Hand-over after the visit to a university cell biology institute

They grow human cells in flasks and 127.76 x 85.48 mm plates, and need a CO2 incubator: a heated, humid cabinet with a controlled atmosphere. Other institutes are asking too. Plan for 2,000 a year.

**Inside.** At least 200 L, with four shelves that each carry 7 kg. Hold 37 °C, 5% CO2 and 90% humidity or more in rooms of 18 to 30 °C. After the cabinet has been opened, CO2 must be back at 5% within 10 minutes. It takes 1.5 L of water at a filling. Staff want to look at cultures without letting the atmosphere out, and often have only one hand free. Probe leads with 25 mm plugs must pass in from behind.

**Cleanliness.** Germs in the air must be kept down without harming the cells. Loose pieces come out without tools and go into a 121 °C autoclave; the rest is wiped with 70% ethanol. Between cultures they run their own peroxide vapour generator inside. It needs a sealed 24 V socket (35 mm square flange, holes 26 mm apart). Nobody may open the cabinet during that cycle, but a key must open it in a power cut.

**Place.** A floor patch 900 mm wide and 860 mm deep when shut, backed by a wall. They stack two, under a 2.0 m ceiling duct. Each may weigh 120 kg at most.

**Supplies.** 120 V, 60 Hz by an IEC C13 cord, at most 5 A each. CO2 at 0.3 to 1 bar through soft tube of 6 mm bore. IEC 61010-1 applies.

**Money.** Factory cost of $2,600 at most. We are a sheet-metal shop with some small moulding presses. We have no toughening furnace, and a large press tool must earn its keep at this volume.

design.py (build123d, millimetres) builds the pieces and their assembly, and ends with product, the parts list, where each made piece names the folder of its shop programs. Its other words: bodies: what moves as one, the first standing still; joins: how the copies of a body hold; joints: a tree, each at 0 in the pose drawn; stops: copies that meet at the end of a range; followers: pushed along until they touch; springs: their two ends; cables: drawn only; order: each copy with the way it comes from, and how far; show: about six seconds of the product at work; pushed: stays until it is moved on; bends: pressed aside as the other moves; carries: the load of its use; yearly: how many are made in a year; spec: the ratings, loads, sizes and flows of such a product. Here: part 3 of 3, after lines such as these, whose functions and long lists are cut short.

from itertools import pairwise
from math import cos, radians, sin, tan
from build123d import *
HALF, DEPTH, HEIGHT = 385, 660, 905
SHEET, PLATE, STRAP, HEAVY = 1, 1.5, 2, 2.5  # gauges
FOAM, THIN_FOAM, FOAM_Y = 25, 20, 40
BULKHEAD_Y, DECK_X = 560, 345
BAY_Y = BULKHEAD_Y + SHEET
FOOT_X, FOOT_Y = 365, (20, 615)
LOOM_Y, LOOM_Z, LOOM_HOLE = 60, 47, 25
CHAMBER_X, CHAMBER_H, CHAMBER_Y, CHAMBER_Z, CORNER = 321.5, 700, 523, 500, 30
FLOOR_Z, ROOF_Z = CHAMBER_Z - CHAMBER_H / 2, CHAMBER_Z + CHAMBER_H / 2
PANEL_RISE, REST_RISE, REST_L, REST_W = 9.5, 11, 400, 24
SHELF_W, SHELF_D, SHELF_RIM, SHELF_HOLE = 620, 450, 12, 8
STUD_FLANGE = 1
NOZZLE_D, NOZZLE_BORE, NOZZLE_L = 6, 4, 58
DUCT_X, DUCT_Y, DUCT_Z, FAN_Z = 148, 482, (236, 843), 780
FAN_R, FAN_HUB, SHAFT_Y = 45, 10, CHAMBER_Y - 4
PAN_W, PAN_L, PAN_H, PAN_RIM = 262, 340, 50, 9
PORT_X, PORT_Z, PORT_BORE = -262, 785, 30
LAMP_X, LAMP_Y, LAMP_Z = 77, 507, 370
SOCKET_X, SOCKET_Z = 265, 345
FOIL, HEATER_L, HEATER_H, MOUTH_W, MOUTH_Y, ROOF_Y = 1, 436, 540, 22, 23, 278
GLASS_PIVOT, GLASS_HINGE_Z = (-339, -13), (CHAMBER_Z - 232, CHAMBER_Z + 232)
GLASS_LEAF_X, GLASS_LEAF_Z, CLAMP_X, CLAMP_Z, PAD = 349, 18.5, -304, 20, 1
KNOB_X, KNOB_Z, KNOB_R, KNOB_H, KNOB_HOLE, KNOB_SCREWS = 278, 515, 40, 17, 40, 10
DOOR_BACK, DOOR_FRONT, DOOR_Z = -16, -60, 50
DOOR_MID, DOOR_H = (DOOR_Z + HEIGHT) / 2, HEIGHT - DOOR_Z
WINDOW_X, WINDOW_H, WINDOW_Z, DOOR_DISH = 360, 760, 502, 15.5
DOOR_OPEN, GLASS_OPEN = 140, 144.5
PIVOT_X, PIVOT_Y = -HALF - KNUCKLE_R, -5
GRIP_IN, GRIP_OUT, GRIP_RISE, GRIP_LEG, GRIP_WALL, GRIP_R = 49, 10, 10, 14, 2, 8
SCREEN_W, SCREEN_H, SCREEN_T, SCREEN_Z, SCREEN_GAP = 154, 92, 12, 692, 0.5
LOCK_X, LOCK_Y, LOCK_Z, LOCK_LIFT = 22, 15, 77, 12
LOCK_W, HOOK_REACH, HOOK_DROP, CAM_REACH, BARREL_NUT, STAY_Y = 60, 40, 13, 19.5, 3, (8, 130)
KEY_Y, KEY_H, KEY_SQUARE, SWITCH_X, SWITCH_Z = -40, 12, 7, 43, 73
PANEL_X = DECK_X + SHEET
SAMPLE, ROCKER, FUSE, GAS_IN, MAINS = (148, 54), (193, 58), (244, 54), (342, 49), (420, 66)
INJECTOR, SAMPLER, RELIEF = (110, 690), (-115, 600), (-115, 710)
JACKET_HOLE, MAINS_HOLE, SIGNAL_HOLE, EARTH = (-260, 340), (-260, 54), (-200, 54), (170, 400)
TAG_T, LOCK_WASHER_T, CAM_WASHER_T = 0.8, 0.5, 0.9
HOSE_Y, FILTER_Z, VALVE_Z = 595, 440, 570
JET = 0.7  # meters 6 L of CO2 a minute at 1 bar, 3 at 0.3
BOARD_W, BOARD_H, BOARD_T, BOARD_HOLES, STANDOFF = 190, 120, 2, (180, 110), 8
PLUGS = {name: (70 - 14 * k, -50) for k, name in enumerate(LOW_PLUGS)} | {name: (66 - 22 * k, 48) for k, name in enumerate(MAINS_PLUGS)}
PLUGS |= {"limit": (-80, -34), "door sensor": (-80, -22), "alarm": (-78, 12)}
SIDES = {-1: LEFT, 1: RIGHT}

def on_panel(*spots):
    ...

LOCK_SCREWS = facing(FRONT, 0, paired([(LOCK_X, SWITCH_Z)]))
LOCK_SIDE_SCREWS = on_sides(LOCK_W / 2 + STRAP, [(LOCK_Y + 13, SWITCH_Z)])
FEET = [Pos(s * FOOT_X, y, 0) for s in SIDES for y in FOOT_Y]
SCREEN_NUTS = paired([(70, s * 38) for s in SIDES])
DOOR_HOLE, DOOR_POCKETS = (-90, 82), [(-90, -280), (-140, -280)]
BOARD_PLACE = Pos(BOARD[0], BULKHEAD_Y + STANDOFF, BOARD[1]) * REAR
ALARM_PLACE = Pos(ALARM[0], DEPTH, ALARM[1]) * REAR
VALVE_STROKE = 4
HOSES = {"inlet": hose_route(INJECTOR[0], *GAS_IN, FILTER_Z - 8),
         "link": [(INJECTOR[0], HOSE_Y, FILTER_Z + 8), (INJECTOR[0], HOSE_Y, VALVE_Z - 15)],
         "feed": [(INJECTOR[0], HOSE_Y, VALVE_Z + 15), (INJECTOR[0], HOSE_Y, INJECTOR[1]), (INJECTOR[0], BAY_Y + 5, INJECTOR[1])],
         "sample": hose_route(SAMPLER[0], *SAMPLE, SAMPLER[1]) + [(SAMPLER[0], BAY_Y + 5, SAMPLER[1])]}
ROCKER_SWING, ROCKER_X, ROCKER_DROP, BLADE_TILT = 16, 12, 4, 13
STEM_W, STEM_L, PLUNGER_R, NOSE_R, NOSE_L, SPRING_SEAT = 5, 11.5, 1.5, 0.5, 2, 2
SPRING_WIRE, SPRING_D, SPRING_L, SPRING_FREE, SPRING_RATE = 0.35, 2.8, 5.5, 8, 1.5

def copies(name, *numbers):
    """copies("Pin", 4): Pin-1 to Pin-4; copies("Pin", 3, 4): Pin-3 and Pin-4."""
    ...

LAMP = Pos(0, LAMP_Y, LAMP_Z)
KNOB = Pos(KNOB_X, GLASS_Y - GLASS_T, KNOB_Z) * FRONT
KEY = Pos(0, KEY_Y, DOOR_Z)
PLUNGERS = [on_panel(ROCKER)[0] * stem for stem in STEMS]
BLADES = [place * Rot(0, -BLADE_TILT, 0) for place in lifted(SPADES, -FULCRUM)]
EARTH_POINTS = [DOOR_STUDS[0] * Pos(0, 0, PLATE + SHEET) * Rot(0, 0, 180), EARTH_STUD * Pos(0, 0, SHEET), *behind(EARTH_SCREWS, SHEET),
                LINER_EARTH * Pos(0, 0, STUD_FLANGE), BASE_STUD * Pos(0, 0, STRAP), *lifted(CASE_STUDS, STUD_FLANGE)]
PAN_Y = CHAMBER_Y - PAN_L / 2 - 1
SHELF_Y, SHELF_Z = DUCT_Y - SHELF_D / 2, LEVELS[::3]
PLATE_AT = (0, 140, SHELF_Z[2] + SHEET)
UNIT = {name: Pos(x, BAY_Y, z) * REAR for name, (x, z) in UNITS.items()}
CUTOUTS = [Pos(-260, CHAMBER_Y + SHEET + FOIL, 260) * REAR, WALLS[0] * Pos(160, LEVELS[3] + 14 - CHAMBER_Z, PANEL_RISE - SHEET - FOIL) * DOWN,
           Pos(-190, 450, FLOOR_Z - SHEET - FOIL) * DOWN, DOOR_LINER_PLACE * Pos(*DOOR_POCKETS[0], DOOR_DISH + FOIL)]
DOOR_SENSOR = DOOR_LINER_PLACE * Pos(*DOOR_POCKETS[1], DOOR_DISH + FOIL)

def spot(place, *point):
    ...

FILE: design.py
def plug(name):
    """From a plug on the board out into the bay."""
    return [spot(BOARD_PLACE, *PLUGS[name], z) for z in (BOARD_T, 50)]


def cable(d, colour, points, door=()):
    """Runs straight from point to point on the cabinet, then on the door, with a small radius at each turn."""
    run = [("cabinet", Vector(p)) for p in points] + [("door", Vector(p)) for p in door]
    through = []
    for k, ((here, a), (there, b)) in enumerate(pairwise(run)):
        way = (b - a).normalized()
        turn = way * min(15, (b - a).length / 3)
        through += [[here, a + turn if k else a, way], [there, b - turn if k < len(run) - 2 else b, way]]
    return {"d": d, "finish": f"{colour} rubber", "through": through}


def twin(points, door=()):
    """Both leads of a load, side by side."""
    return [cable(1.8, colour, [Vector(p) + (s, 0, s) for p in points], [Vector(p) + (s, 0, s) for p in door]) for s, colour in zip(SIDES, ("red", "black"))]


GAP_Y = (CHAMBER_Y + SHEET + BULKHEAD_Y - FOAM) / 2
TO_JACKET = [(JACKET_HOLE[0], y, JACKET_HOLE[1]) for y in (BAY_Y + 30, BAY_Y, GAP_Y + 3)]
TO_BASE, TO_KICK = [[(x, y, z) for y in (BAY_Y + 30, BAY_Y, BAY_Y - 40)] for x, z in (MAINS_HOLE, SIGNAL_HOLE)]
TO_DOOR = [(-FOOT_X, BAY_Y + 30, 55), (-FOOT_X, BAY_Y - 30, 55), (-FOOT_X, LOOM_Y + 30, LOOM_Z)]
LOOP = [(10 - HALF, LOOM_Y, LOOM_Z), (-HALF - 8, LOOM_Y, LOOM_Z), (-HALF - 24, 30, 62)]
RACE_Y = DOOR_BACK + 5.5
DOOR_LOOP = [(-HALF, RACE_Y, DOOR_HOLE[1]), (DOOR_HOLE[0] - 12, RACE_Y, DOOR_HOLE[1]), (DOOR_HOLE[0], RACE_Y, DOOR_HOLE[1]), (DOOR_HOLE[0], DOOR_BACK - 8, DOOR_HOLE[1])]
INLET, SWITCH, FUSE_HOLDER = on_panel(MAINS, ROCKER, FUSE)
TAGS = [spot(point, 0, 11, TAG_T / 2) for point in EARTH_POINTS]
DOOR_TAG, BAY_TAG, *PANEL_TAGS, LINER_TAG, BASE_TAG = TAGS[:6]
*SIDE_TAGS, TOP_TAG, FRONT_TAG, KICK_TAG, SKIN_TAG = TAGS[6:]
BACK_CUTOUT, WALL_CUTOUT, FLOOR_CUTOUT, DOOR_CUTOUT = [spot(place, 0, 0, 8) for place in CUTOUTS]
IN_DOOR = DOOR_LOOP + [(DOOR_HOLE[0], DOOR_FRONT + 2.5, 110)]
EARTH_UP = [BAY_TAG, (EARTH[0], BAY_Y + 50, EARTH[1] - 40)]


def across(a, b):
    """A link between two terminals behind the service panel."""
    return [a, (PANEL_X - 60, a[1], a[2]), (PANEL_X - 60, b[1], b[2]), b]


def jacket(s, x, y, z):
    """Round the liner's back, and along its side s to a point."""
    return TO_JACKET + [(-230, GAP_Y + 2, 300), (s * 335, GAP_Y + 2, 300), (s * 335, 500, z), (s * 335, y, z), (s * x, y, z)]


def pocket(at):
    """Up between the door's skin and foam, and into a hole in the foam."""
    return IN_DOOR + [(at[0], DOOR_FRONT + 2.5, at[2]), at]


def unit(name, *point):
    return [spot(UNIT[name], *point[:2], point[2] + 20), spot(UNIT[name], *point)]


CABLES = [
    cable(2.5, "brown", across(spot(INLET, 2, -7, -27), spot(FUSE_HOLDER, 0, 0, -32))),
    cable(2.5, "brown", across(spot(FUSE_HOLDER, 5, 0, -20), spot(SWITCH, 7, 5.5, -28))),
    cable(2.5, "blue", across(spot(INLET, 2, 7, -27), spot(SWITCH, 7, -5.5, -28))),
    *[cable(2.5, colour, plug("mains") + TO_BASE + [(0, ROCKER[0] + y, 70), spot(SWITCH, -7, y, -28)]) for y, colour in ((5.5, "brown"), (-5.5, "blue"))],
    cable(2.5, "green", across(spot(INLET, -2, 0, -27), PANEL_TAGS[0])),
    cable(2.5, "green", EARTH_UP + TO_BASE + [(250, MAINS[0] + 26, 41), PANEL_TAGS[1]]),
    cable(2.5, "green", EARTH_UP + unit("supply", -40, 58, 30)),
    cable(2.5, "green", EARTH_UP + TO_JACKET + [Vector(LINER_TAG) + (-8, 4, -14), LINER_TAG]),
    cable(2.5, "green", EARTH_UP + [Vector(BASE_TAG) + (0, 12, 20), BASE_TAG]),
    cable(2.5, "green", EARTH_UP + TO_DOOR + LOOP, DOOR_LOOP + [(-340, DOOR_BACK - 8, 105), (-372, DOOR_BACK - 8, 150), DOOR_TAG]),
    *[cable(2.5, "green", EARTH_UP + [Vector(tag) + (-40 * s, 0, 0), tag]) for s, tag in zip(SIDES, SIDE_TAGS)],
    cable(2.5, "green", EARTH_UP + [Vector(TOP_TAG) + (0, 10, -30), TOP_TAG]),
    cable(2.5, "green", EARTH_UP + jacket(-1, 328, 20, 160) + [(-315, 20, 135), (-290, 15, 132), FRONT_TAG]),
    cable(2.5, "green", EARTH_UP + TO_BASE + [Vector(KICK_TAG) + (0, 40, 0), KICK_TAG]),
    cable(2.5, "green", EARTH_UP + TO_DOOR + LOOP, DOOR_LOOP + [(DOOR_HOLE[0], KEY_Y, 75), Vector(SKIN_TAG) + (10, 0, 15), SKIN_TAG]),
    *twin(plug("feed") + unit("supply", -25, 58, 30)),
    *twin(plug("supply") + unit("supply", -25, -58, 30)),
    # The three cut-outs on the liner lie in series in the live of all heaters; the door's lies in the live of its own
    cable(1.8, "red", plug("cut-out") + TO_JACKET + [Vector(BACK_CUTOUT) + (0, 0, 8)]),
    cable(1.8, "red", [Vector(BACK_CUTOUT) + (-8, -1, 0), (-335, GAP_Y, 260), (-335, *WALL_CUTOUT[1:]), WALL_CUTOUT]),
    cable(1.8, "red", [WALL_CUTOUT, (-335, WALL_CUTOUT[1], WALL_CUTOUT[2] - 20), (-335, 515, 160), (-250, 515, 137), FLOOR_CUTOUT]),
    cable(1.8, "red", plug("cut-out") + TO_JACKET + [(-190, GAP_Y, 137), FLOOR_CUTOUT]),

    *[lead for s in SIDES for lead in twin(plug("wall") + jacket(s, CHAMBER_X - PANEL_RISE + 3, 462, 300))],
    *[lead for y, z in ((480, 812), (MOUTH_Y, 812), (MOUTH_Y, 188)) for lead in twin(plug("wall") + jacket(-1, CHAMBER_X + 3, y, z))],
    *twin(plug("back") + TO_JACKET + [(-175, CHAMBER_Y + 2, 295)]),
    *twin(plug("floor") + TO_JACKET + [(-150, GAP_Y, 143), (-150, 490, FLOOR_Z - 3)]),
    cable(1.8, "red", plug("door") + TO_DOOR + LOOP, pocket(DOOR_CUTOUT)),
    cable(1.8, "red", [], [DOOR_CUTOUT, Vector(DOOR_CUTOUT) + (10, 0, 0), Vector(DOOR_CUTOUT) + (10, 8, 0)]),
    cable(1.8, "black", plug("door") + TO_DOOR + LOOP, DOOR_LOOP + [(DOOR_HOLE[0], DOOR_BACK - DOOR_DISH - 3, z) for z in (115, 153)]),
    cable(3, "grey", plug("door sensor") + TO_DOOR + LOOP, pocket(spot(DOOR_SENSOR, 0, 0, 4))),  # two cores, sheathed like the screen's against the mains cores beside them
    cable(3, "grey", plug("screen") + TO_DOOR + LOOP, IN_DOOR + [(-20, DOOR_FRONT + 2.5, SCREEN_Z - 40), (0, DOOR_FRONT, SCREEN_Z)]),
    cable(10, "black", LOOP, [DOOR_LOOP[0], (DOOR_HOLE[0] - 30, RACE_Y, DOOR_HOLE[1])]),  # the sheath ends in the raceway, and the cores turn singly into the door
    *twin(plug("fan") + unit("motor", -15, 15, 44)),
    *twin(plug("cooler") + unit("cooler", -27, -27, 70)),
    *twin(plug("valve") + unit("valve", 0, 0, 70)),
    *[lead for name in ("thermistor", "limit") for lead in twin(plug(name) + unit(name, 0, 0, 14))],
    cable(4, "grey", plug("alarm") + [spot(ALARM_PLACE, 0, 0, z) for z in (-36, -16)]),
    cable(4, "grey", plug("CO2") + unit("probe", 0, 0, 35)),
    *twin(plug("lamp") + unit("ballast", -30, -10, 22)),
    *[cable(2, "white", unit("ballast", -30, 10 + 4 * s, 22)[::-1] + [(100, BAY_Y + 50, LAMP_Z + 10), (s * LAMP_X, BAY_Y + 50, LAMP_Z), (s * LAMP_X, BAY_Y + 9, LAMP_Z)]) for s in SIDES],
    *twin(plug("generator") + [(SOCKET_X, y, SOCKET_Z) for y in (BAY_Y + 50, CHAMBER_Y + 10)]),
    *twin(plug("lock") + TO_KICK + [(0, 100, LOCK_Z), (0, LOCK_Y + 22, LOCK_Z)]),
    *twin(plug("door switch") + TO_KICK + [(SWITCH_X, 100, SWITCH_Z), (SWITCH_X, 26, SWITCH_Z)]),
]

WHITE, STAINLESS = "#ececea paint", "stainless steel 304"
SHELF_OUT, PAN_OUT = 490, 540
PAN_AWAY = 1350  # out of the chamber a hand carries the pan on, clear of both doors
AJAR = {"door": 120}
OPENED = AJAR | {"knob": 90, "glass": 100}
X, Y, Z = Vector(1, 0, 0), Vector(0, 1, 0), Vector(0, 0, 1)
PAN_WAY = (0, -1, 0.04)  # up over the floor's bead


def made(material, finish, *names):
    return {name: {"folder": name.lower().replace(" ", "_"), "material": material, "finish": finish} for name in names}


def bought(what, finish, material, grams, **more):
    return {"bought": what, "finish": finish, "material": material, "grams": grams, **more}


def thread(male, d, pitch, start, end):
    return {"male": male, "d": d, "pitch": pitch, "from": start, "to": end}


def join(kind, these, those):
    """Joins each of these to one copy, or to its own among those."""
    these = [these] if isinstance(these, str) else these
    return [[a, b, kind] for a, b in zip(these, [those] * len(these) if isinstance(those, str) else those)]


def put(names, way=None, travel=60, **more):
    return {"put": [names] if isinstance(names, str) else names, **({"from": way, "travel": travel} if way else {}), **more}


def earthed(k, way):
    return [put(copy, way) for copy in (f"Earth tag-{k}", f"Lock washer-{k}", f"Nut M4-{k + 3}")]


def studded(k, way):
    return [put(f"Earth stud-{k - 5}", way, 20), *earthed(k, way)]


def group(name, *steps):
    return {"group": name, "steps": list(steps)}


def hinge(name, on, at, axis, span=None, **more):
    return {"name": name, "type": "hinge", "on": on, "moves": name, "at": at, "axis": axis, **({"range": span} if span else {}), **more}


def slide(name, on, at, axis, span, **more):
    return hinge(name, on, at, axis, span, **more) | {"type": "slide"}


FOOT, VALVE, LOCK = "levelling foot M10 x 32, sole 36", f"solenoid valve 24 V 2 W, normally shut, orifice {JET} mm, for CO2", "deadlocking solenoid hook lock 24 V 6 W"
MOTOR, GLASS_HINGE = "brushless fan motor 24 V 3 W, sealed 12 mm nose, 6 mm shaft with flat", "stainless glass door hinge 60 mm"
POWER_SWITCH = f"snap-in rocker switch, two poles, 250 V 16 A, 5 N; plunger springs {SPRING_RATE} N/mm, free length {SPRING_FREE}"
POLE_PARTS = [copy for name in ("Rocker spring", "Rocker plunger", "Contact blade", "Supply spade", "Load spade") for copy in copies(name, 2)]
KEY_LOCK, PLUNGER_SWITCH = "cam lock 16 mm with key", "sprung plunger door switch 24 V 3 A"
# Watts, grams and the pieces that each heater's copies are stuck to; 345 W in all
HEATERS = {"Side heater": (50, 60, copies("Liner side", 2)), "Roof heater": (50, 180, ["Liner roof-1"]), "Mouth heater": (10, 10, ["Liner roof-1", "Liner floor-1"]),
           "Back heater": (45, 180, ["Liner back-1"]), "Floor heater": (65, 120, ["Liner floor-1"]), "Door heater": (65, 260, ["Door liner-1"])}
HEATED = {f"{name}-{k}": wall for name, (*_, walls) in HEATERS.items() for k, wall in enumerate(walls, 1)}

product = {
    "name": "CO2 cell culture incubator, 230 L",
    "yearly": 2000,
    "pieces": {
        **made("steel DC01", WHITE, "Base", "Front plate", "Kick panel", "Left side", "Right side", "Top", "Switch cover", "Door skin", "Door frame", "Raceway"),
        **made("galvanised steel DX51D", "zinc steel", "Deck", "Bulkhead", "Rear cover", "Service panel", "Wall hook", "Lock stay", "Lock bracket"),
        **made(STAINLESS, "stainless steel", "Liner floor", "Liner roof", "Liner side", "Liner back", "Liner rail", "Port tube", "Nozzle", "Duct pin", "Duct", "Fan cover",
               "Pan cover", "Pan", "Shelf", "Clamp plate", "Door liner", "Lock guard", "Key cam", "Hinge leaf", "Hinge pin"),
        **made("foam", "#bcd4e6 plastic", "Floor foam", "Top foam", "Side foam", "Back foam", "Sill foam", "Post foam", "Skid", "Door foam"),  # extruded polystyrene board
        **made("foam", "dark grey rubber", "Port sleeve"),
        **made("PTFE", "white plastic", "Slip washer"),
        **made("silicone", "#f2f0e6 rubber", "Inner gasket", "Clamp pad"),
        **made("foam", "#f2f0e6 rubber", "Knob seal"),  # closed-cell silicone sponge
        **made("silicone", "black rubber", "Stopper"),
        **made("rubber EPDM", "#e4e4e8 rubber", "Level seal", "Upright seal"),
        **made("acetal (POM)", "black plastic", "Knob"),
        **made("ABS", "black plastic", "Hub"),
        **made("PP", "white plastic", "Fan wheel"),
        **made("PA6", "#ece6d6 plastic", "Strike", "Mount"),
        **made("ABS", "#bfc0ba plastic", "Bezel"),
        **made("aluminium 6063-T6", "#d6daee paint", "Grip"),
        **made("aluminium 1050-H14", "aluminium", "Condensing rod"),
        **made("soda-lime glass", "clear", "Glass"),
        **made("FR4", "green plastic", "Control board"),
        "White screw": {"bought": "TAPPING 4.2x9.5", "finish": WHITE},
        "Sheet screw": {"bought": "TAPPING 4.2x9.5"},
        **{name: {"bought": size, "finish": "stainless steel", "material": STAINLESS} for name, size in {
            "Stainless screw": "TAPPING 4.2x9.5", "Long screw": "TAPPING 4.2x13", "Knob screw": "TAPPING 4.2x38", "Screw M4": "ISO7380 M4x10",
            "Clamp screw": "ISO7380 M4x14", "Hinge screw": "ISO7380 M5x10", "E-clip": "DIN6799 6"}.items()},
        "Mount screw": {"bought": "ISO7380 M5x45", "finish": WHITE},
        "Lock screw": {"bought": "ISO7380 M4x10", "finish": WHITE},
        **{name: {"bought": size} for name, size in {
            "Screw M3": "ISO7045 M3x6", "Nut M4": "ISO4032 M4", "Mount nut": "ISO4032 M5", "Clinch nut M4": "CLINCH M4", "Clinch nut M5": "CLINCH M5",
            "Stud": "STUD M4x10", "Standoff": "STANDOFF M3x8", "Set screw": "ISO4026 M4x10", "Hinge washer": "NYLON M8", "Sealing washer": "NYLON M4"}.items()},
        "Weld nut": bought("weld nut DIN 929 M10", WHITE, "mild steel S235", 10, threads=[thread(False, 10, 1.5, 0 * Z, 8 * Z)]),
        "Weld stud": bought("large-flange weld stud M5 x 45, flange 13", "stainless steel", STAINLESS, 8, threads=[thread(True, 5, 0.8, 2 * Z, 45 * Z)]),
        "Foot": bought(FOOT, "chrome", "mild steel S235", 70, threads=[thread(True, 10, 1.5, 18 * Z, 50 * Z)]),
        "Foot sole": bought(FOOT, "black rubber", "rubber", 5),
        "Blanking screw": bought("nylon blanking screw M5 x 8, domed", "white plastic", "PA6", 0.4, threads=[thread(True, 5, 0.8, 0 * Z, -8 * Z)]),
        "Blanking plug": bought("snap-in blanking plug 25", "#ececea plastic", "PA6", 2),
        "Spare plug": bought("snap-in blanking plug 10", "black plastic", "PA6", 0.5),
        "Shoulder washer": bought("nylon shoulder washer M5, 7 x 12", "white plastic", "PA6", 0.3),
        "Glass bush": bought("nylon spacer 8 x 4.2 x 5", "white plastic", "PA6", 0.2),
        "Buffer": bought("push-in buffer 14 x 20, stem 6", "clear", "TPU", 3),
        "Loom grommet": bought("rubber grommet 25 x 11", "black rubber", "rubber", 3),
        "Cable grommet": bought("rubber grommet 20 x 13", "black rubber", "rubber", 1),
        "Door grommet": bought("rubber grommet 20 x 11", "black rubber", "rubber", 2),
        "Small seal": bought("silicone grommet 10 x 5.2", "grey rubber", "silicone", 0.5),
        "Large seal": bought("silicone grommet 18 x 10.4", "grey rubber", "silicone", 1),
        "Microplate": bought("SBS plate, 96 wells", "clear", "PS", 45, prop=True),
        "UV lamp": bought("ozone-free UV-C lamp T5 4 W, G5", "clear", "glass", 17),
        "Lamp holder": bought("splash-proof twist-lock lamp holder G5, stem M12 x 1", "black plastic", "PBT-GF30 V0", 20,
                              threads=[thread(True, 12, 1, (BAY_Y - 4 - LAMP_Y) * Y, (BAY_Y + 6 - LAMP_Y) * Y)]),
        "Lamp sleeve": bought("silicone sealing sleeve for a T5 tube", "black rubber", "silicone", 4),
        "Generator socket": bought("sealed square-flange socket 24 V with its flange gasket, for the peroxide generator", "stainless steel", STAINLESS, 25),
        **{name: bought(f"self-adhesive foil heater 120 V {watts} W", "aluminium", "aluminium", grams) for name, (watts, grams, _) in HEATERS.items()},
        "Door sensor": bought("self-adhesive surface thermistor 10 k", "black plastic", "PBT-GF30", 1),
        "Cut-out": bought("self-adhesive thermal cut-out 60 C, 250 V 10 A", "black plastic", "bakelite", 5),
        "Fan motor": bought(MOTOR, "black plastic", "aluminium", 250),
        "Motor shaft": bought(MOTOR, "stainless steel", STAINLESS, 20),
        "Cooler": bought("Peltier cooler 24 V 15 W with heat sink and blower", "aluminium", "aluminium", 220, threads=[thread(False, 4, 0.7, (0, -15, 12), (0, -6, 12))]),
        "CO2 probe": bought("dual-beam infrared CO2 sensor, 0 to 20%, 24 V 1 W", "grey plastic", STAINLESS, 120),
        "Thermistor": bought("flanged thermistor probe 10 k, plastic stem, 3 mm stainless sheath", "stainless steel", "PPS-GF40", 10),
        "Power supply": bought("enclosed power supply 120 V to 24 V 75 W", "aluminium", "aluminium", 350),
        "Ballast": bought("lamp ballast 24 V 5 W", "white plastic", "PC V0", 60),
        "Gas valve": bought(VALVE, "black plastic", STAINLESS, 110),
        "Valve plunger": bought(VALVE, "stainless steel", STAINLESS, 3),
        "Gas filter": bought("in-line gas filter 50 mm, 0.3 um", "white plastic", "PP", 15),
        **{f"{name.title()} hose": bought("polyurethane hose 6 x 9", "#e8e8e0 rubber", "TPU", grams, tube=9) for name, grams in zip(HOSES, (35, 5, 6, 60))},
        "Hose clip": bought("spring band hose clip 9", "stainless steel", "stainless spring steel 301", 1),
        "Bulkhead barb": bought("bulkhead hose barb 6 mm, M10 x 1", "stainless steel", STAINLESS, 14, threads=[thread(True, 10, 1, 0 * Z, -10 * Z)]),
        "Union": bought("bulkhead union M10 x 1, 6 mm push-in to 6 mm barb", "white plastic", "acetal (POM)", 3, threads=[thread(True, 10, 1, 0 * Z, -14 * Z)]),
        "Relief valve": bought("silicone duckbill relief valve 6 mm, opens at 1 mbar", "white rubber", "silicone", 1),
        "Alarm terminal": bought("snap-in spring terminal, three poles, 30 V 2 A, for the remote alarm", "green plastic", "PA6", 6),
        "Barb nut": bought("panel nut M10 x 1", "stainless steel", STAINLESS, 3, threads=[thread(False, 10, 1, 0 * Z, 4 * Z)]),
        "Sample cap": bought("silicone end cap 6", "white rubber", "silicone", 2),
        "Power switch": bought(POWER_SWITCH, "black plastic", "PA6", 8),
        "Rocker": bought(POWER_SWITCH, "#c0281e plastic", "PC", 3),
        "Rocker spring": bought(POWER_SWITCH, "zinc steel", "spring steel", 0.05),
        "Rocker plunger": bought(POWER_SWITCH, "white plastic", "PA6", 0.06),
        "Contact blade": bought(POWER_SWITCH, "brass", "brass C260", 0.7),
        "Supply spade": bought(POWER_SWITCH, "brass", "brass C260", 0.5),
        "Load spade": bought(POWER_SWITCH, "brass", "brass C260", 0.9),
        "Fuse holder": bought("panel fuse holder with fuse T 6.3 A, 5 x 20", "grey plastic", "PBT-GF30 V0", 9, threads=[thread(True, 12, 1, 0 * Z, -10 * Z)]),
        "Panel nut": bought("panel nut M12 x 1", "black plastic", "PA6", 1, threads=[thread(False, 12, 1, 0 * Z, 3 * Z)]),
        "Mains inlet": bought("snap-in mains inlet IEC 60320 C14, 10 A, with its right-angle cord", "black plastic", "PA6", 10),
        "Earth tag": bought("ring terminal M4", "brass", "brass C260", 0.5),
        "Lock washer": bought("toothed lock washer DIN 6798 A M4", "zinc steel", "spring steel", 0.15),
        "Cam washer": bought("serrated contact washer NF E25-511 M4", "zinc steel", "spring steel", 0.5),
        "Cable tie": bought("cable tie 4.8 wide, drawn tight on the loom", "black plastic", "PA6", 0.4),
        "Hub clip": bought("spring band clip 11", "stainless steel", "stainless spring steel 301", 1),
        "Earth stud": bought("large-flange weld stud M4 x 10, flange 13", "stainless steel", STAINLESS, 2, threads=[thread(True, 4, 0.7, STUD_FLANGE * Z, 10 * Z)]),
        "Rail nut": {"bought": "CLINCH M5", "finish": "stainless steel", "material": "stainless steel 420"},  # hardened, for stainless sheet
        "Electric lock": bought(LOCK, "zinc steel", "steel DC01", 180,
                                threads=[thread(False, 4, 0.7, *[spot(Pos(0, -LOCK_Y, -LOCK_Z) * screw, 0, 0, -z) for z in (STRAP, 12)]) for screw in LOCK_SCREWS + LOCK_SIDE_SCREWS]),
        "Lock hook": bought(LOCK, "stainless steel", STAINLESS, 12),
        "Door switch": bought(PLUNGER_SWITCH, "white plastic", "PA6", 8),
        "Switch plunger": bought(PLUNGER_SWITCH, "white plastic", "acetal (POM)", 1),
        "Glass hinge base": bought(GLASS_HINGE, "stainless steel", STAINLESS, 42),
        "Glass hinge leaf": bought(GLASS_HINGE, "stainless steel", STAINLESS, 100,
                                   threads=[thread(False, 4, 0.7, *[(CLAMP_X - GLASS_PIVOT[0], y, s * CLAMP_Z) for y in (1, -4)]) for s in SIDES]),
        "Magnet strip": bought("flexible ferrite magnet strip 9 x 3", "dark grey rubber", "ferrite", 75),
        "Touchscreen": bought("7 inch resistive touchscreen display with USB host, 24 V 4 W", "#1b2040 plastic", "glass", 260,
                              threads=[thread(False, 3, 0.5, (*at, 0), (*at, 7)) for at in SCREEN_NUTS]),
        "Key barrel": bought(KEY_LOCK, "chrome", "zinc", 20, threads=[thread(True, 16, 1, 0 * Z, 11 * Z)]),
        "Key plug": bought(KEY_LOCK, "chrome", "zinc", 7, threads=[thread(False, 4, 0.7, (KEY_H + HEAVY - 0.3) * Z, 2 * Z)]),
        "Barrel nut": bought("panel nut M16 x 1", "zinc steel", "mild steel S235", 3, threads=[thread(False, 16, 1, 0 * Z, 3 * Z)]),
    },
    "bodies": {
        "cabinet": ["Base-1"],
        "door": ["Door skin-1", "Door frame-1", "Door liner-1", "Door heater-1", "Door foam-1", "Bezel-1", "Touchscreen-1", "Lock guard-1", "Door grommet-1", "Key barrel-1",
                 *copies("Barrel nut", 2), "Lock bracket-1", "Cable tie-2", "Earth tag-1", "Lock washer-1", "Cut-out-4", "Door sensor-1",
                 "Earth stud-7", "Earth tag-12", "Lock washer-12", "Nut M4-15",
                 *copies("Level seal", 2), *copies("Upright seal", 2), *copies("Magnet strip", 4), *copies("Grip", 2), *copies("Raceway", 2),
                 *copies("Long screw", 10), *copies("Stainless screw", 4), *copies("Screw M3", 5, 8), *copies("Stud", 4), *copies("Nut M4", 4), *copies("Clinch nut M5", 9, 16),
                 *copies("Blanking screw", 5, 8), *copies("Hinge leaf", 3, 4), *copies("Hinge screw", 5, 8)],
        "glass": ["Glass-1", *copies("Glass hinge leaf", 2), *copies("Clamp pad", 4), *copies("Clamp plate", 2), *copies("Clamp screw", 4), *copies("Sealing washer", 4),
                  *copies("Glass bush", 4), *copies("Buffer", 2)],
        "knob": ["Knob-1", "Hub-1", "Knob seal-1", "Slip washer-1", *copies("Knob screw", 2), *copies("Sealing washer", 5, 6)],
        "fan": ["Fan wheel-1", "Hub clip-1", "Motor shaft-1"],
        "key": ["Key plug-1", "Key cam-1", "Cam washer-1", "Screw M4-13"], "lock": ["Lock hook-1"], "door switch": ["Switch plunger-1"], "power": ["Rocker-1", *copies("Rocker spring", 2)], "valve": ["Valve plunger-1"],
        **{f"plunger {k}": [f"Rocker plunger-{k}"] for k in (1, 2)}, **{f"blade {k}": [f"Contact blade-{k}"] for k in (1, 2)},
        "pan": ["Pan-1"], "plate": ["Microplate-1"], "stopper": ["Stopper-1"],
        **{f"shelf {k}": [f"Shelf-{k}"] for k in range(1, 5)},
        **{f"foot {k}": [f"Foot-{k}", f"Foot sole-{k}"] for k in range(1, 5)},
    },
    "joins": [
        *join("weld", copies("Weld nut", 4), "Base-1"),  # projection welds
        *join("weld", copies("Liner side", 2), "Liner floor-1"),  # TIG seams
        *join("weld", copies("Liner side", 2), "Liner roof-1"),  # TIG seams
        *join("weld", [*copies("Liner side", 2), "Liner floor-1", "Liner roof-1", "Port tube-1", *copies("Duct pin", 2)], "Liner back-1"),  # TIG seams and plug welds
        *join("weld", [*copies("Weld stud", 4), "Earth stud-1"], "Liner back-1"),  # stud welds
        *join("weld", copies("Earth stud", 2, 7), ["Left side-1", "Right side-1", "Top-1", "Front plate-1", "Kick panel-1", "Door skin-1"]),  # stud welds
        *join("weld", copies("Liner rail", 2), ["Liner roof-1", "Liner floor-1"]),  # spot welds
        *join("press", copies("Clinch nut M5", 8) + copies("Clinch nut M4", 10), "Front plate-1"),
        *join("press", copies("Clinch nut M5", 9, 16) + copies("Stud", 4), "Door frame-1"),
        *join("press", copies("Rail nut", 4), ["Liner rail-2", "Liner rail-1"] * 2),
        *join("press", "Stud-6", "Base-1"),
        *join("press", copies("Standoff", 4) + ["Stud-5"], "Bulkhead-1"),
        *join("glue", ["Floor foam-1", "Top foam-1", *copies("Side foam", 2), "Back foam-1", "Door foam-1"], ["Deck-1", "Top-1", "Left side-1", "Right side-1", "Bulkhead-1", "Door heater-1"]),
        *join("glue", copies("Sill foam", 2) + copies("Post foam", 2), "Front plate-1"),
        *join("glue", copies("Skid", 2) + ["Port sleeve-1"], ["Floor foam-1", "Floor foam-1", "Bulkhead-1"]),
        *join("glue", list(HEATED), HEATED.values()),
        *join("glue", copies("Cut-out", 4) + ["Door sensor-1"], ["Back heater-1", "Side heater-1", "Floor heater-1", "Door heater-1", "Door heater-1"]),
        *join("glue", copies("Level seal", 2) + copies("Upright seal", 2), "Door frame-1"),
        *join("glue", copies("Level seal", 2) * 2, sorted(copies("Upright seal", 2) * 2)),  # the mitres
        *join("glue", copies("Magnet strip", 4), copies("Level seal", 2) + copies("Upright seal", 2)),  # a drop at each end
        *join("snap", copies("Small seal", 5) + copies("Large seal", 5), "Liner back-1"),
        *join("snap", copies("Cable grommet", 6), "Bulkhead-1"),
        *join("snap", ["Inner gasket-1", "Blanking plug-1", "Loom grommet-1", "Door grommet-1", "Power switch-1", "Mains inlet-1", "Door switch-1"],
              ["Front plate-1", "Right side-1", "Left side-1", "Door frame-1", "Service panel-1", "Service panel-1", "Kick panel-1"]),
        *join("snap", copies("Spare plug", 2) + copies("Buffer", 2) + ["Alarm terminal-1"], ["Service panel-1"] * 2 + ["Glass-1"] * 2 + ["Rear cover-1"]),
        *join("press", copies("Nozzle", 3), copies("Union", 3)),
        *join("press", copies("Lamp sleeve", 2), "UV lamp-1"),
        *join("press", ["Fan wheel-1", "Sample cap-1", "Relief valve-1", "Stopper-2"], ["Motor shaft-1", "Bulkhead barb-2", "Union-3", "Port tube-1"]),  # push fits that a hand pulls off
        *join("glue", "Knob seal-1", "Hub-1"),  # self-adhesive
        *join("press", [f"{name.title()} hose-1" for name in HOSES for end in SIDES],
              ["Bulkhead barb-1", "Gas filter-1", "Gas filter-1", "Gas valve-1", "Gas valve-1", "Union-1", "Bulkhead barb-2", "Union-2"]),
        *join("clamp", copies("Hose clip", 8), [f"{name.title()} hose-1" for name in HOSES for end in SIDES]),
        *join("clamp", "Hub clip-1", "Fan wheel-1"),
        *join("snap", copies("E-clip", 2), copies("Hinge pin", 2)),
        *join("rests", ["Duct-1", "Duct-1", "Fan cover-1", "Pan cover-1"], [*copies("Duct pin", 2), "Duct-1", "Liner floor-1"]),  # all three lift out for cleaning, with no joint here
    ],
    "joints": [
        hinge("lock", "cabinet", (0, LOCK_Y, LOCK_Z - HOOK_DROP), X, [0, LOCK_LIFT], holds_by=["Lock hook-1", "Electric lock-1"]),  # by the unit's own coil and spring
        hinge("door", "cabinet", (PIVOT_X, PIVOT_Y, DOOR_MID), -Z, [0, DOOR_OPEN], holds_by="hand"),  # when shut, by its magnet strips
        hinge("key", "door", (0, KEY_Y, DOOR_Z), Z, [0, 90], holds_by=["Key plug-1", "Key barrel-1"]),
        slide("door switch", "cabinet", (SWITCH_X, 0, SWITCH_Z), -Y, [0, 6], after=AJAR),
        hinge("glass", "cabinet", (*GLASS_PIVOT, CHAMBER_Z), -Z, [0, GLASS_OPEN], after={"door": DOOR_OPEN, "knob": 90}, holds_by="hand"),  # when shut, by the knob
        hinge("knob", "glass", KNOB.position, -Y, [0, 90], after=AJAR, holds_by=["Slip washer-1", "Glass-1"]),
        *[slide(f"shelf {k}", "cabinet", (0, SHELF_Y, z), -Y, [0, SHELF_OUT], after=OPENED, comes_out=True) for k, z in enumerate(SHELF_Z, 1)],
        slide("pan", "cabinet", (0, PAN_Y, FLOOR_Z), PAN_WAY, [0, PAN_AWAY], after=OPENED, loose=True),
        slide("plate", "shelf 3", PLATE_AT, Z, [0, 40], after=OPENED, loose=True),
        slide("stopper", "cabinet", (PORT_X, CHAMBER_Y, PORT_Z), -Y, [0, 30], after=OPENED, comes_out=True, holds_by=["Stopper-1", "Port tube-1"]),
        hinge("fan", "cabinet", (0, SHAFT_Y, FAN_Z), Y),
        hinge("power", "cabinet", (PANEL_X, *ROCKER), -Y, [0, ROCKER_SWING], holds_by=["Rocker plunger-1", "Contact blade-1"]),
        *[slide(f"plunger {k}", "power", spot(place, 0, 0, STEM_L), Plane(place).z_dir, [-1, 1]) for k, place in enumerate(PLUNGERS, 1)],
        *[hinge(f"blade {k}", "cabinet", place.position, Y, [0, 2 * BLADE_TILT]) for k, place in enumerate(BLADES, 1)],
        slide("valve", "cabinet", (INJECTOR[0], HOSE_Y, VALVE_Z), Y, [0, VALVE_STROKE], holds_by=["Valve plunger-1", "Gas valve-1"]),  # by the unit's own coil and spring
        *[hinge(f"foot {k}", "cabinet", foot.position, Z, [-18 * 360, 960], pitch=1.5, comes_out=True) | {"type": "screw"} for k, foot in enumerate(FEET, 1)],
    ],
    "stops": [{"joint": "door", "at": DOOR_OPEN, "between": ["Hinge leaf-3", "Hinge leaf-1"]}, {"joint": "door", "at": DOOR_OPEN, "between": ["Hinge leaf-4", "Hinge leaf-2"]},
              {"joint": "glass", "at": GLASS_OPEN, "between": ["Buffer-1", "Door liner-1"]},
              {"joint": "knob", "at": 0, "between": ["Knob-1", "Strike-1"]}, {"joint": "knob", "at": 90, "between": ["Knob-1", "Buffer-2"]},
              *[{"joint": "power", "at": at, "between": ["Rocker-1", "Power switch-1"]} for at in (0, ROCKER_SWING)]],
    "followers": [{"joint": "door switch", "between": ["Switch plunger-1", "Door frame-1"], "toward": 1},
                  *[{"joint": f"blade {k}", "between": [f"Contact blade-{k}", "Rocker-1"], "pushed": True} for k in (1, 2)],
                  *[{"joint": f"plunger {k}", "between": [f"Rocker plunger-{k}", f"Contact blade-{k}"], "toward": 1} for k in (1, 2)]],
    "springs": [{"copy": f"Rocker spring-{k}", "from": ["power", spot(place, 0, 0, SPRING_SEAT)], "to": [f"plunger {k}", spot(place, 0, 0, SPRING_SEAT + SPRING_L)]}
                for k, place in enumerate(PLUNGERS, 1)],
    "bends": [["Inner gasket-1", "Glass-1"]],
    "cables": CABLES,
    "order": [
        group("upper rail", put("Liner rail-1"), put(["Rail nut-2", "Rail nut-4"], Y, 10)),
        group("lower rail", put("Liner rail-2"), put(["Rail nut-1", "Rail nut-3"], Y, 10)),
        group("liner", put("Liner floor-1"), put("Liner side-1", -X), put("Liner side-2", X), put("Liner roof-1", Z), put("Liner back-1", Y),
              put("@upper rail", Z), put("@lower rail", -Z), put(copies("Duct pin", 2), -Y, 600), put(copies("Weld stud", 4) + ["Earth stud-1", "Port tube-1"], Y),
              *earthed(5, Y), put(copies("Small seal", 5) + copies("Large seal", 5), -Y, 600),
              put("Generator socket-1", -Y, 600), put(copies("Sealing washer", 7, 10), -Y, 600), put(copies("Stainless screw", 5, 8), -Y, 600),
              put("Side heater-1", -X), put("Side heater-2", X), put(["Roof heater-1", "Mouth heater-1"], Z), put(["Floor heater-1", "Mouth heater-2"], -Z), put("Back heater-1", Y, 150),
              put("Cut-out-1", Y), put("Cut-out-2", -X), put("Cut-out-3", -Z), put(copies("Mount", 5, 8), Y)),
        group("bulkhead", put("Bulkhead-1"), put(copies("Standoff", 4) + ["Stud-5"], -Y), put(copies("Cable grommet", 6), -Y),
              put(copies("Union", 3), Y), put(copies("Barb nut", 3, 5), -Y), put("Back foam-1", -Y)),
        group("front", put("Front plate-1"), put(copies("Clinch nut M5", 4), X, 10), put(copies("Clinch nut M5", 5, 8), -X, 10), put(copies("Clinch nut M4", 10), Y),
              *studded(10, Y), put("Post foam-1", X, 10), put("Post foam-2", -X, 10), put(copies("Sill foam", 2), Y)),
        group("lock", put("Lock stay-1"), put(["Electric lock-1", "Lock hook-1"], Z), put("Screw M4-14", -X), put("Screw M4-15", X)),
        group("kick panel", put("Kick panel-1"), *studded(11, Y), put(["Door switch-1", "Switch plunger-1"], -Y)),
        group("service panel", put("Service panel-1"), put(["Power switch-1", "Rocker-1", *POLE_PARTS], X), put(["Mains inlet-1", "Fuse holder-1", *copies("Bulkhead barb", 2), *copies("Spare plug", 2), *copies("Screw M4", 11, 12)], X),
              put(["Panel nut-1", *copies("Barb nut", 2), *copies("Earth tag", 3, 4)], -X), put(copies("Lock washer", 3, 4), -X), put(copies("Nut M4", 6, 7), -X), put("Sample cap-1", X)),
        group("lamp", put("UV lamp-1"), put("Lamp sleeve-1", -X), put("Lamp sleeve-2", X)),
        group("rear cover", put("Rear cover-1"), put("Alarm terminal-1", Y)),
        group("left side", put("Left side-1"), *studded(7, X), put("Side foam-1", X), put("Loom grommet-1", -X), put("Cable tie-1", in_place="tied")),
        group("right side", put("Right side-1"), *studded(8, -X), put("Side foam-2", -X), put("Blanking plug-1", X)),
        group("top", put("Top-1"), *studded(9, -Z), put("Top foam-1", -Z)),
        group("glass", put("Glass-1"), put(copies("Glass bush", 4) + copies("Buffer", 2), -Y), put("Slip washer-1", Y), put(copies("Clamp pad", 2), -Y), put(copies("Glass hinge base", 2) + copies("Glass hinge leaf", 2), -Y),
              put(copies("Clamp pad", 3, 4) + ["Knob seal-1"], Y), put(copies("Clamp plate", 2) + ["Hub-1"], Y), put("Knob-1", -Y),
              put(copies("Sealing washer", 6), Y), put(copies("Clamp screw", 4) + copies("Knob screw", 2), Y)),
        group("door frame", put("Door frame-1"), put(copies("Clinch nut M5", 9, 12), X, 10), put(copies("Clinch nut M5", 13, 16), -X, 10), put(copies("Stud", 4) + ["Door grommet-1"], Y),
              put("Door liner-1", -Y), put("Earth tag-1", -Y), put("Lock washer-1", -Y), put(copies("Nut M4", 4), -Y), put("Door heater-1", -Y),
              put(["Cut-out-4", "Door sensor-1", "Door foam-1"], -Y),
              put(copies("Raceway", 2), Y), put(copies("Stainless screw", 2), Y), put("Cable tie-2", in_place="tied"),
              put(copies("Level seal", 2), Y), put(copies("Magnet strip", 2), X, 800),
              group("upright seals", put(copies("Upright seal", 2)), put(copies("Magnet strip", 3, 4), Z, 800)), put("@upright seals", Y)),
        group("door", put("Door skin-1"), *studded(12, Z), put("Touchscreen-1", -Y), put("Bezel-1", -Y), put(copies("Screw M3", 5, 8) + copies("Long screw", 7, 10), Y),
              put(["Key barrel-1", "Key plug-1"], -Z), *[put(copy, Z) for copy in ("Barrel nut-1", "Lock bracket-1", "Barrel nut-2", "Key cam-1", "Cam washer-1", "Screw M4-13")],
              put("@door frame", Y), put("Lock guard-1", Y), put(copies("Stainless screw", 3, 4), Y),
              put("Grip-1", -X), put("Grip-2", X), put(copies("Long screw", 3) + copies("Hinge leaf", 3, 4), -X), put(copies("Hinge screw", 5, 8), -X),
              put(copies("Long screw", 4, 6) + copies("Blanking screw", 5, 8), X)),
        put("Base-1"), put(copies("Weld nut", 4), Z), put("Stud-6", -Z), *earthed(6, Z), put("@lock", Z), put(copies("Sheet screw", 38, 39), -Z, 15),
        put("Deck-1", Z, 100), put("@bulkhead", Z, 100), put(copies("Sheet screw", 6), -Z, 15), put("Floor foam-1", Z, 800), put(copies("Skid", 2), Z),
        put("@liner", -Y, 700), put(copies("Shoulder washer", 4) + ["Port sleeve-1"], Y, 110), put(copies("Mount nut", 4), Y),
        put(copies("Mount", 4), -Y), put("@front", -Y), put(copies("Mount screw", 4), -Y),
        put("@kick panel", -Y), put(copies("White screw", 7, 8) + copies("Lock screw", 2), -Y), put("@service panel", X), put(copies("Sheet screw", 11, 12), X),
        put("Condensing rod-1", -Y, 600), put(copies("Lamp holder", 2) + copies("Nozzle", 3), -Y, 600), put(copies("Panel nut", 2, 3), Y),
        put("@lamp", -Y, 600, turn={"at": LAMP.position, "axis": X, "angle": 90}),
        put(["Fan motor-1", "Motor shaft-1"], Y, 100), put(["Gas valve-1", "Valve plunger-1"], Y),
        put(["Cooler-1", "CO2 probe-1", "Power supply-1", "Ballast-1", *copies("Thermistor", 2), "Relief valve-1", "Control board-1", "Earth tag-2"], Y, 100),
        put("Lock washer-2", Y), put(copies("Sheet screw", 18, 33) + copies("Screw M3", 4) + ["Nut M4-5"], Y, 100), put("Set screw-1", Z, 15),
        put(["Inlet hose-1", "Feed hose-1", "Sample hose-1"], in_place="threaded"), put("Gas filter-1", Z, 20), put("Link hose-1", in_place="threaded"),
        put(copies("Hose clip", 8), in_place="opened"),
        put("@left side", path=[10 * Z, -60 * X]), put("@right side", path=[10 * Z, 60 * X]), put("@top", Z),
        put(copies("White screw", 3) + copies("Hinge leaf", 2), -X), put(copies("Hinge screw", 4), -X),
        put(copies("White screw", 4, 6) + copies("Blanking screw", 4) + ["Switch cover-1"], X), put(copies("White screw", 9, 10), X),
        put(copies("Sheet screw", 7, 10), -Z, 15), put(copies("Foot", 4) + copies("Foot sole", 4), -Z),
        put("@rear cover", Y), put(copies("Wall hook", 2) + ["Stopper-2"], Y), put(copies("Sheet screw", 13, 17) + copies("Sheet screw", 34, 37), Y),
        put(["Fan wheel-1", "Stopper-1"], -Y, 600), put("Hub clip-1", in_place="opened"), put("Duct-1", path=[3 * Z, -600 * Y]),
        put("Fan cover-1", path=[4.5 * Z, -600 * Y]), put("Pan cover-1", path=[7 * Z, -600 * Y]), put("Pan-1", PAN_WAY, 600),
        put(copies("Shelf", 4), -Y, 500), put("Microplate-1", path=[10 * Z, -250 * Y]),
        put("Inner gasket-1", -Y), put("@glass", -Y), put("Strike-1", -Y), put(copies("Screw M4", 10), -Y),
        put(copies("Hinge washer", 2), Z), put("@door", path=[0.1 * Z, -100 * Y]), put(copies("Hinge pin", 2), Z, 80), put(copies("E-clip", 2), -Y, 20),
    ],
    "show": [{"light": True, "seconds": 0.4}, {"move": {"door": 125}, "seconds": 1.5}, {"move": {"knob": 90}, "seconds": 0.6},
             {"move": {"glass": 105}, "seconds": 1.2}, {"move": {"shelf 3": 250}, "seconds": 1}, {"move": {"pan": 260}, "seconds": 1}],
    "carries": [{"on": [shelf], "newtons": 70} for shelf in copies("Shelf", 4)],
    "spec": {
        "size": [2 * HALF + 2 * GRIP_OUT, None, HEIGHT], "volts": 120, "watts": 440,
        "grams": 98000,
        "range_c": [10, 50],  # it only heats: from 5 C over the room, which is 5 C at its coldest
        "hot": dict.fromkeys(HEATED, 60),
        "mates": [],  # plates, dishes and flasks stand free on flat shelves
        "wetted": ["Pan-1", "Liner floor-1", "Condensing rod-1"], "meets": ["water", "ethanol"],
        "flows": [{"of": "CO2", "bar": 1, "in": (PANEL_X + 14, *GAS_IN), "out": (INJECTOR[0], BAY_Y - NOZZLE_L + 2, INJECTOR[1]),
                   "open": {"valve": VALVE_STROKE}, "shut": {"valve": 0}, "bore": JET}],
        "acts": [
            {"act": "level foot", "joint": "foot 3", "from": 0, "to": -360, "grip": "Foot-3", "at": spot(FEET[2], 0, 0, 8), "hold": "Base-1",
             "by": [["Foot-3", "Weld nut-3"], "sole on the bench"], "curve": [[0, 0], [-5, 1800], [-20, 1500], [-360, 1500]], "source": "worked"},
            {"act": "hose on barb", "mate": "gas tube, 6 mm bore", "from": 0, "to": 12, "grip": "Bulkhead barb-1", "at": (PANEL_X + 16, *GAS_IN), "hold": "Base-1",
             "by": ["stretch of the tube"], "curve": [[0, 0], [5, 40], [12, 50]], "source": "worked"},
            # The finger reaches in through the hole in the switch cover
            {"act": "key press", "joint": "power", "from": 0, "to": ROCKER_SWING, "grip": "Rocker-1", "at": spot(SWITCH, -10, 0, 7.5), "hold": "Base-1",
             "by": [*copies("Rocker spring", 2), *[[f"Rocker plunger-{k}", f"Contact blade-{k}"] for k in (1, 2)]],
             "curve": [[0, 5], [7, 4], [9, -1.3], [ROCKER_SWING - 0.2, -2], [ROCKER_SWING, 4]], "source": "worked"},
            {"act": "door", "joint": "door", "from": 0, "to": 120, "grip": "Grip-2", "at": (HALF + 6, DOOR_FRONT - 7, 600), "hold": "Base-1",
             "by": [*copies("Magnet strip", 4), ["Hinge leaf-3", "Hinge washer-1"]], "curve": [[0, 35], [0.3, 12], [1.5, 2], [5, 0.6], [120, 0.6]], "source": "worked"},
            {"act": "unlatch knob", "joint": "knob", "from": 0, "to": 90, "grip": "Knob-1", "at": spot(KNOB, 0, 0, KNOB_H / 2), "hold": "Glass-1",
             "by": [["Knob-1", "Strike-1"], ["Slip washer-1", "Glass-1"], ["Knob-1", "Glass-1"], ["Inner gasket-1", "Glass-1"], ["Knob seal-1", "Hub-1"]],
             "curve": [[0, 950], [21, 950], [22, 650], [28, 330], [90, 330]], "source": "worked"},
            {"act": "swing glass", "joint": "glass", "from": 0, "to": 100, "grip": "Knob-1", "at": spot(KNOB, 0, 0, KNOB_H / 2), "hold": "Base-1",
             "by": [["Glass hinge leaf-1", "Glass hinge base-1"], "push of the gasket's lip"], "curve": [[0, -22], [0.2, 0.3], [100, 0.3]], "source": "worked"},
            {"act": "drawer", "joint": "shelf 3", "from": 0, "to": SHELF_D, "grip": "Shelf-3", "at": (0, SHELF_Y - SHELF_D / 2 + SHEET, SHELF_Z[2] - SHELF_RIM / 2), "hold": "Base-1",
             "by": [["Shelf-3", side] for side in copies("Liner side", 2)], "curve": [[0, 8], [5, 6.5], [225, 6.5], [330, 12], [SHELF_D, 6.5]], "source": "worked"},
            {"act": "lift", "joint": "plate", "from": 0, "to": 40, "grip": "Microplate-1", "at": Vector(PLATE_AT) + 8 * Z, "hold": "Shelf-3",
             "by": ["weight"], "curve": [[0, 0.45], [40, 0.45]], "source": "worked"},
            # The pan is drawn empty; with its 1.5 L of water the forces are 2.6 times these
            {"act": "draw pan", "joint": "pan", "from": 0, "to": PAN_OUT, "grip": "Pan-1", "at": (0, PAN_Y - PAN_L / 2 + 3, FLOOR_Z + PAN_H), "hold": "Base-1",
             "by": [["Pan-1", "Liner floor-1"]], "curve": [[0, 4], [5, 3.3], [PAN_OUT, 3.3]], "source": "worked"},
            {"act": "pull stopper", "joint": "stopper", "from": 0, "to": 30, "grip": "Stopper-1", "at": (PORT_X, CHAMBER_Y - 5, PORT_Z), "hold": "Base-1",
             "by": [["Stopper-1", "Port tube-1"]], "curve": [[0, 45], [3, 30], [11, 0.2], [30, 0.2]], "source": "worked"},
            {"act": "turn override key", "mate": "key of the cam lock", "from": 0, "to": 90, "grip": "Key plug-1", "at": spot(KEY, 0, 0, -4), "hold": "Door skin-1",
             "by": ["wafers of the bought lock"], "curve": [[0, 80], [10, 50], [90, 50]], "source": "worked"},
        ],
    },
}
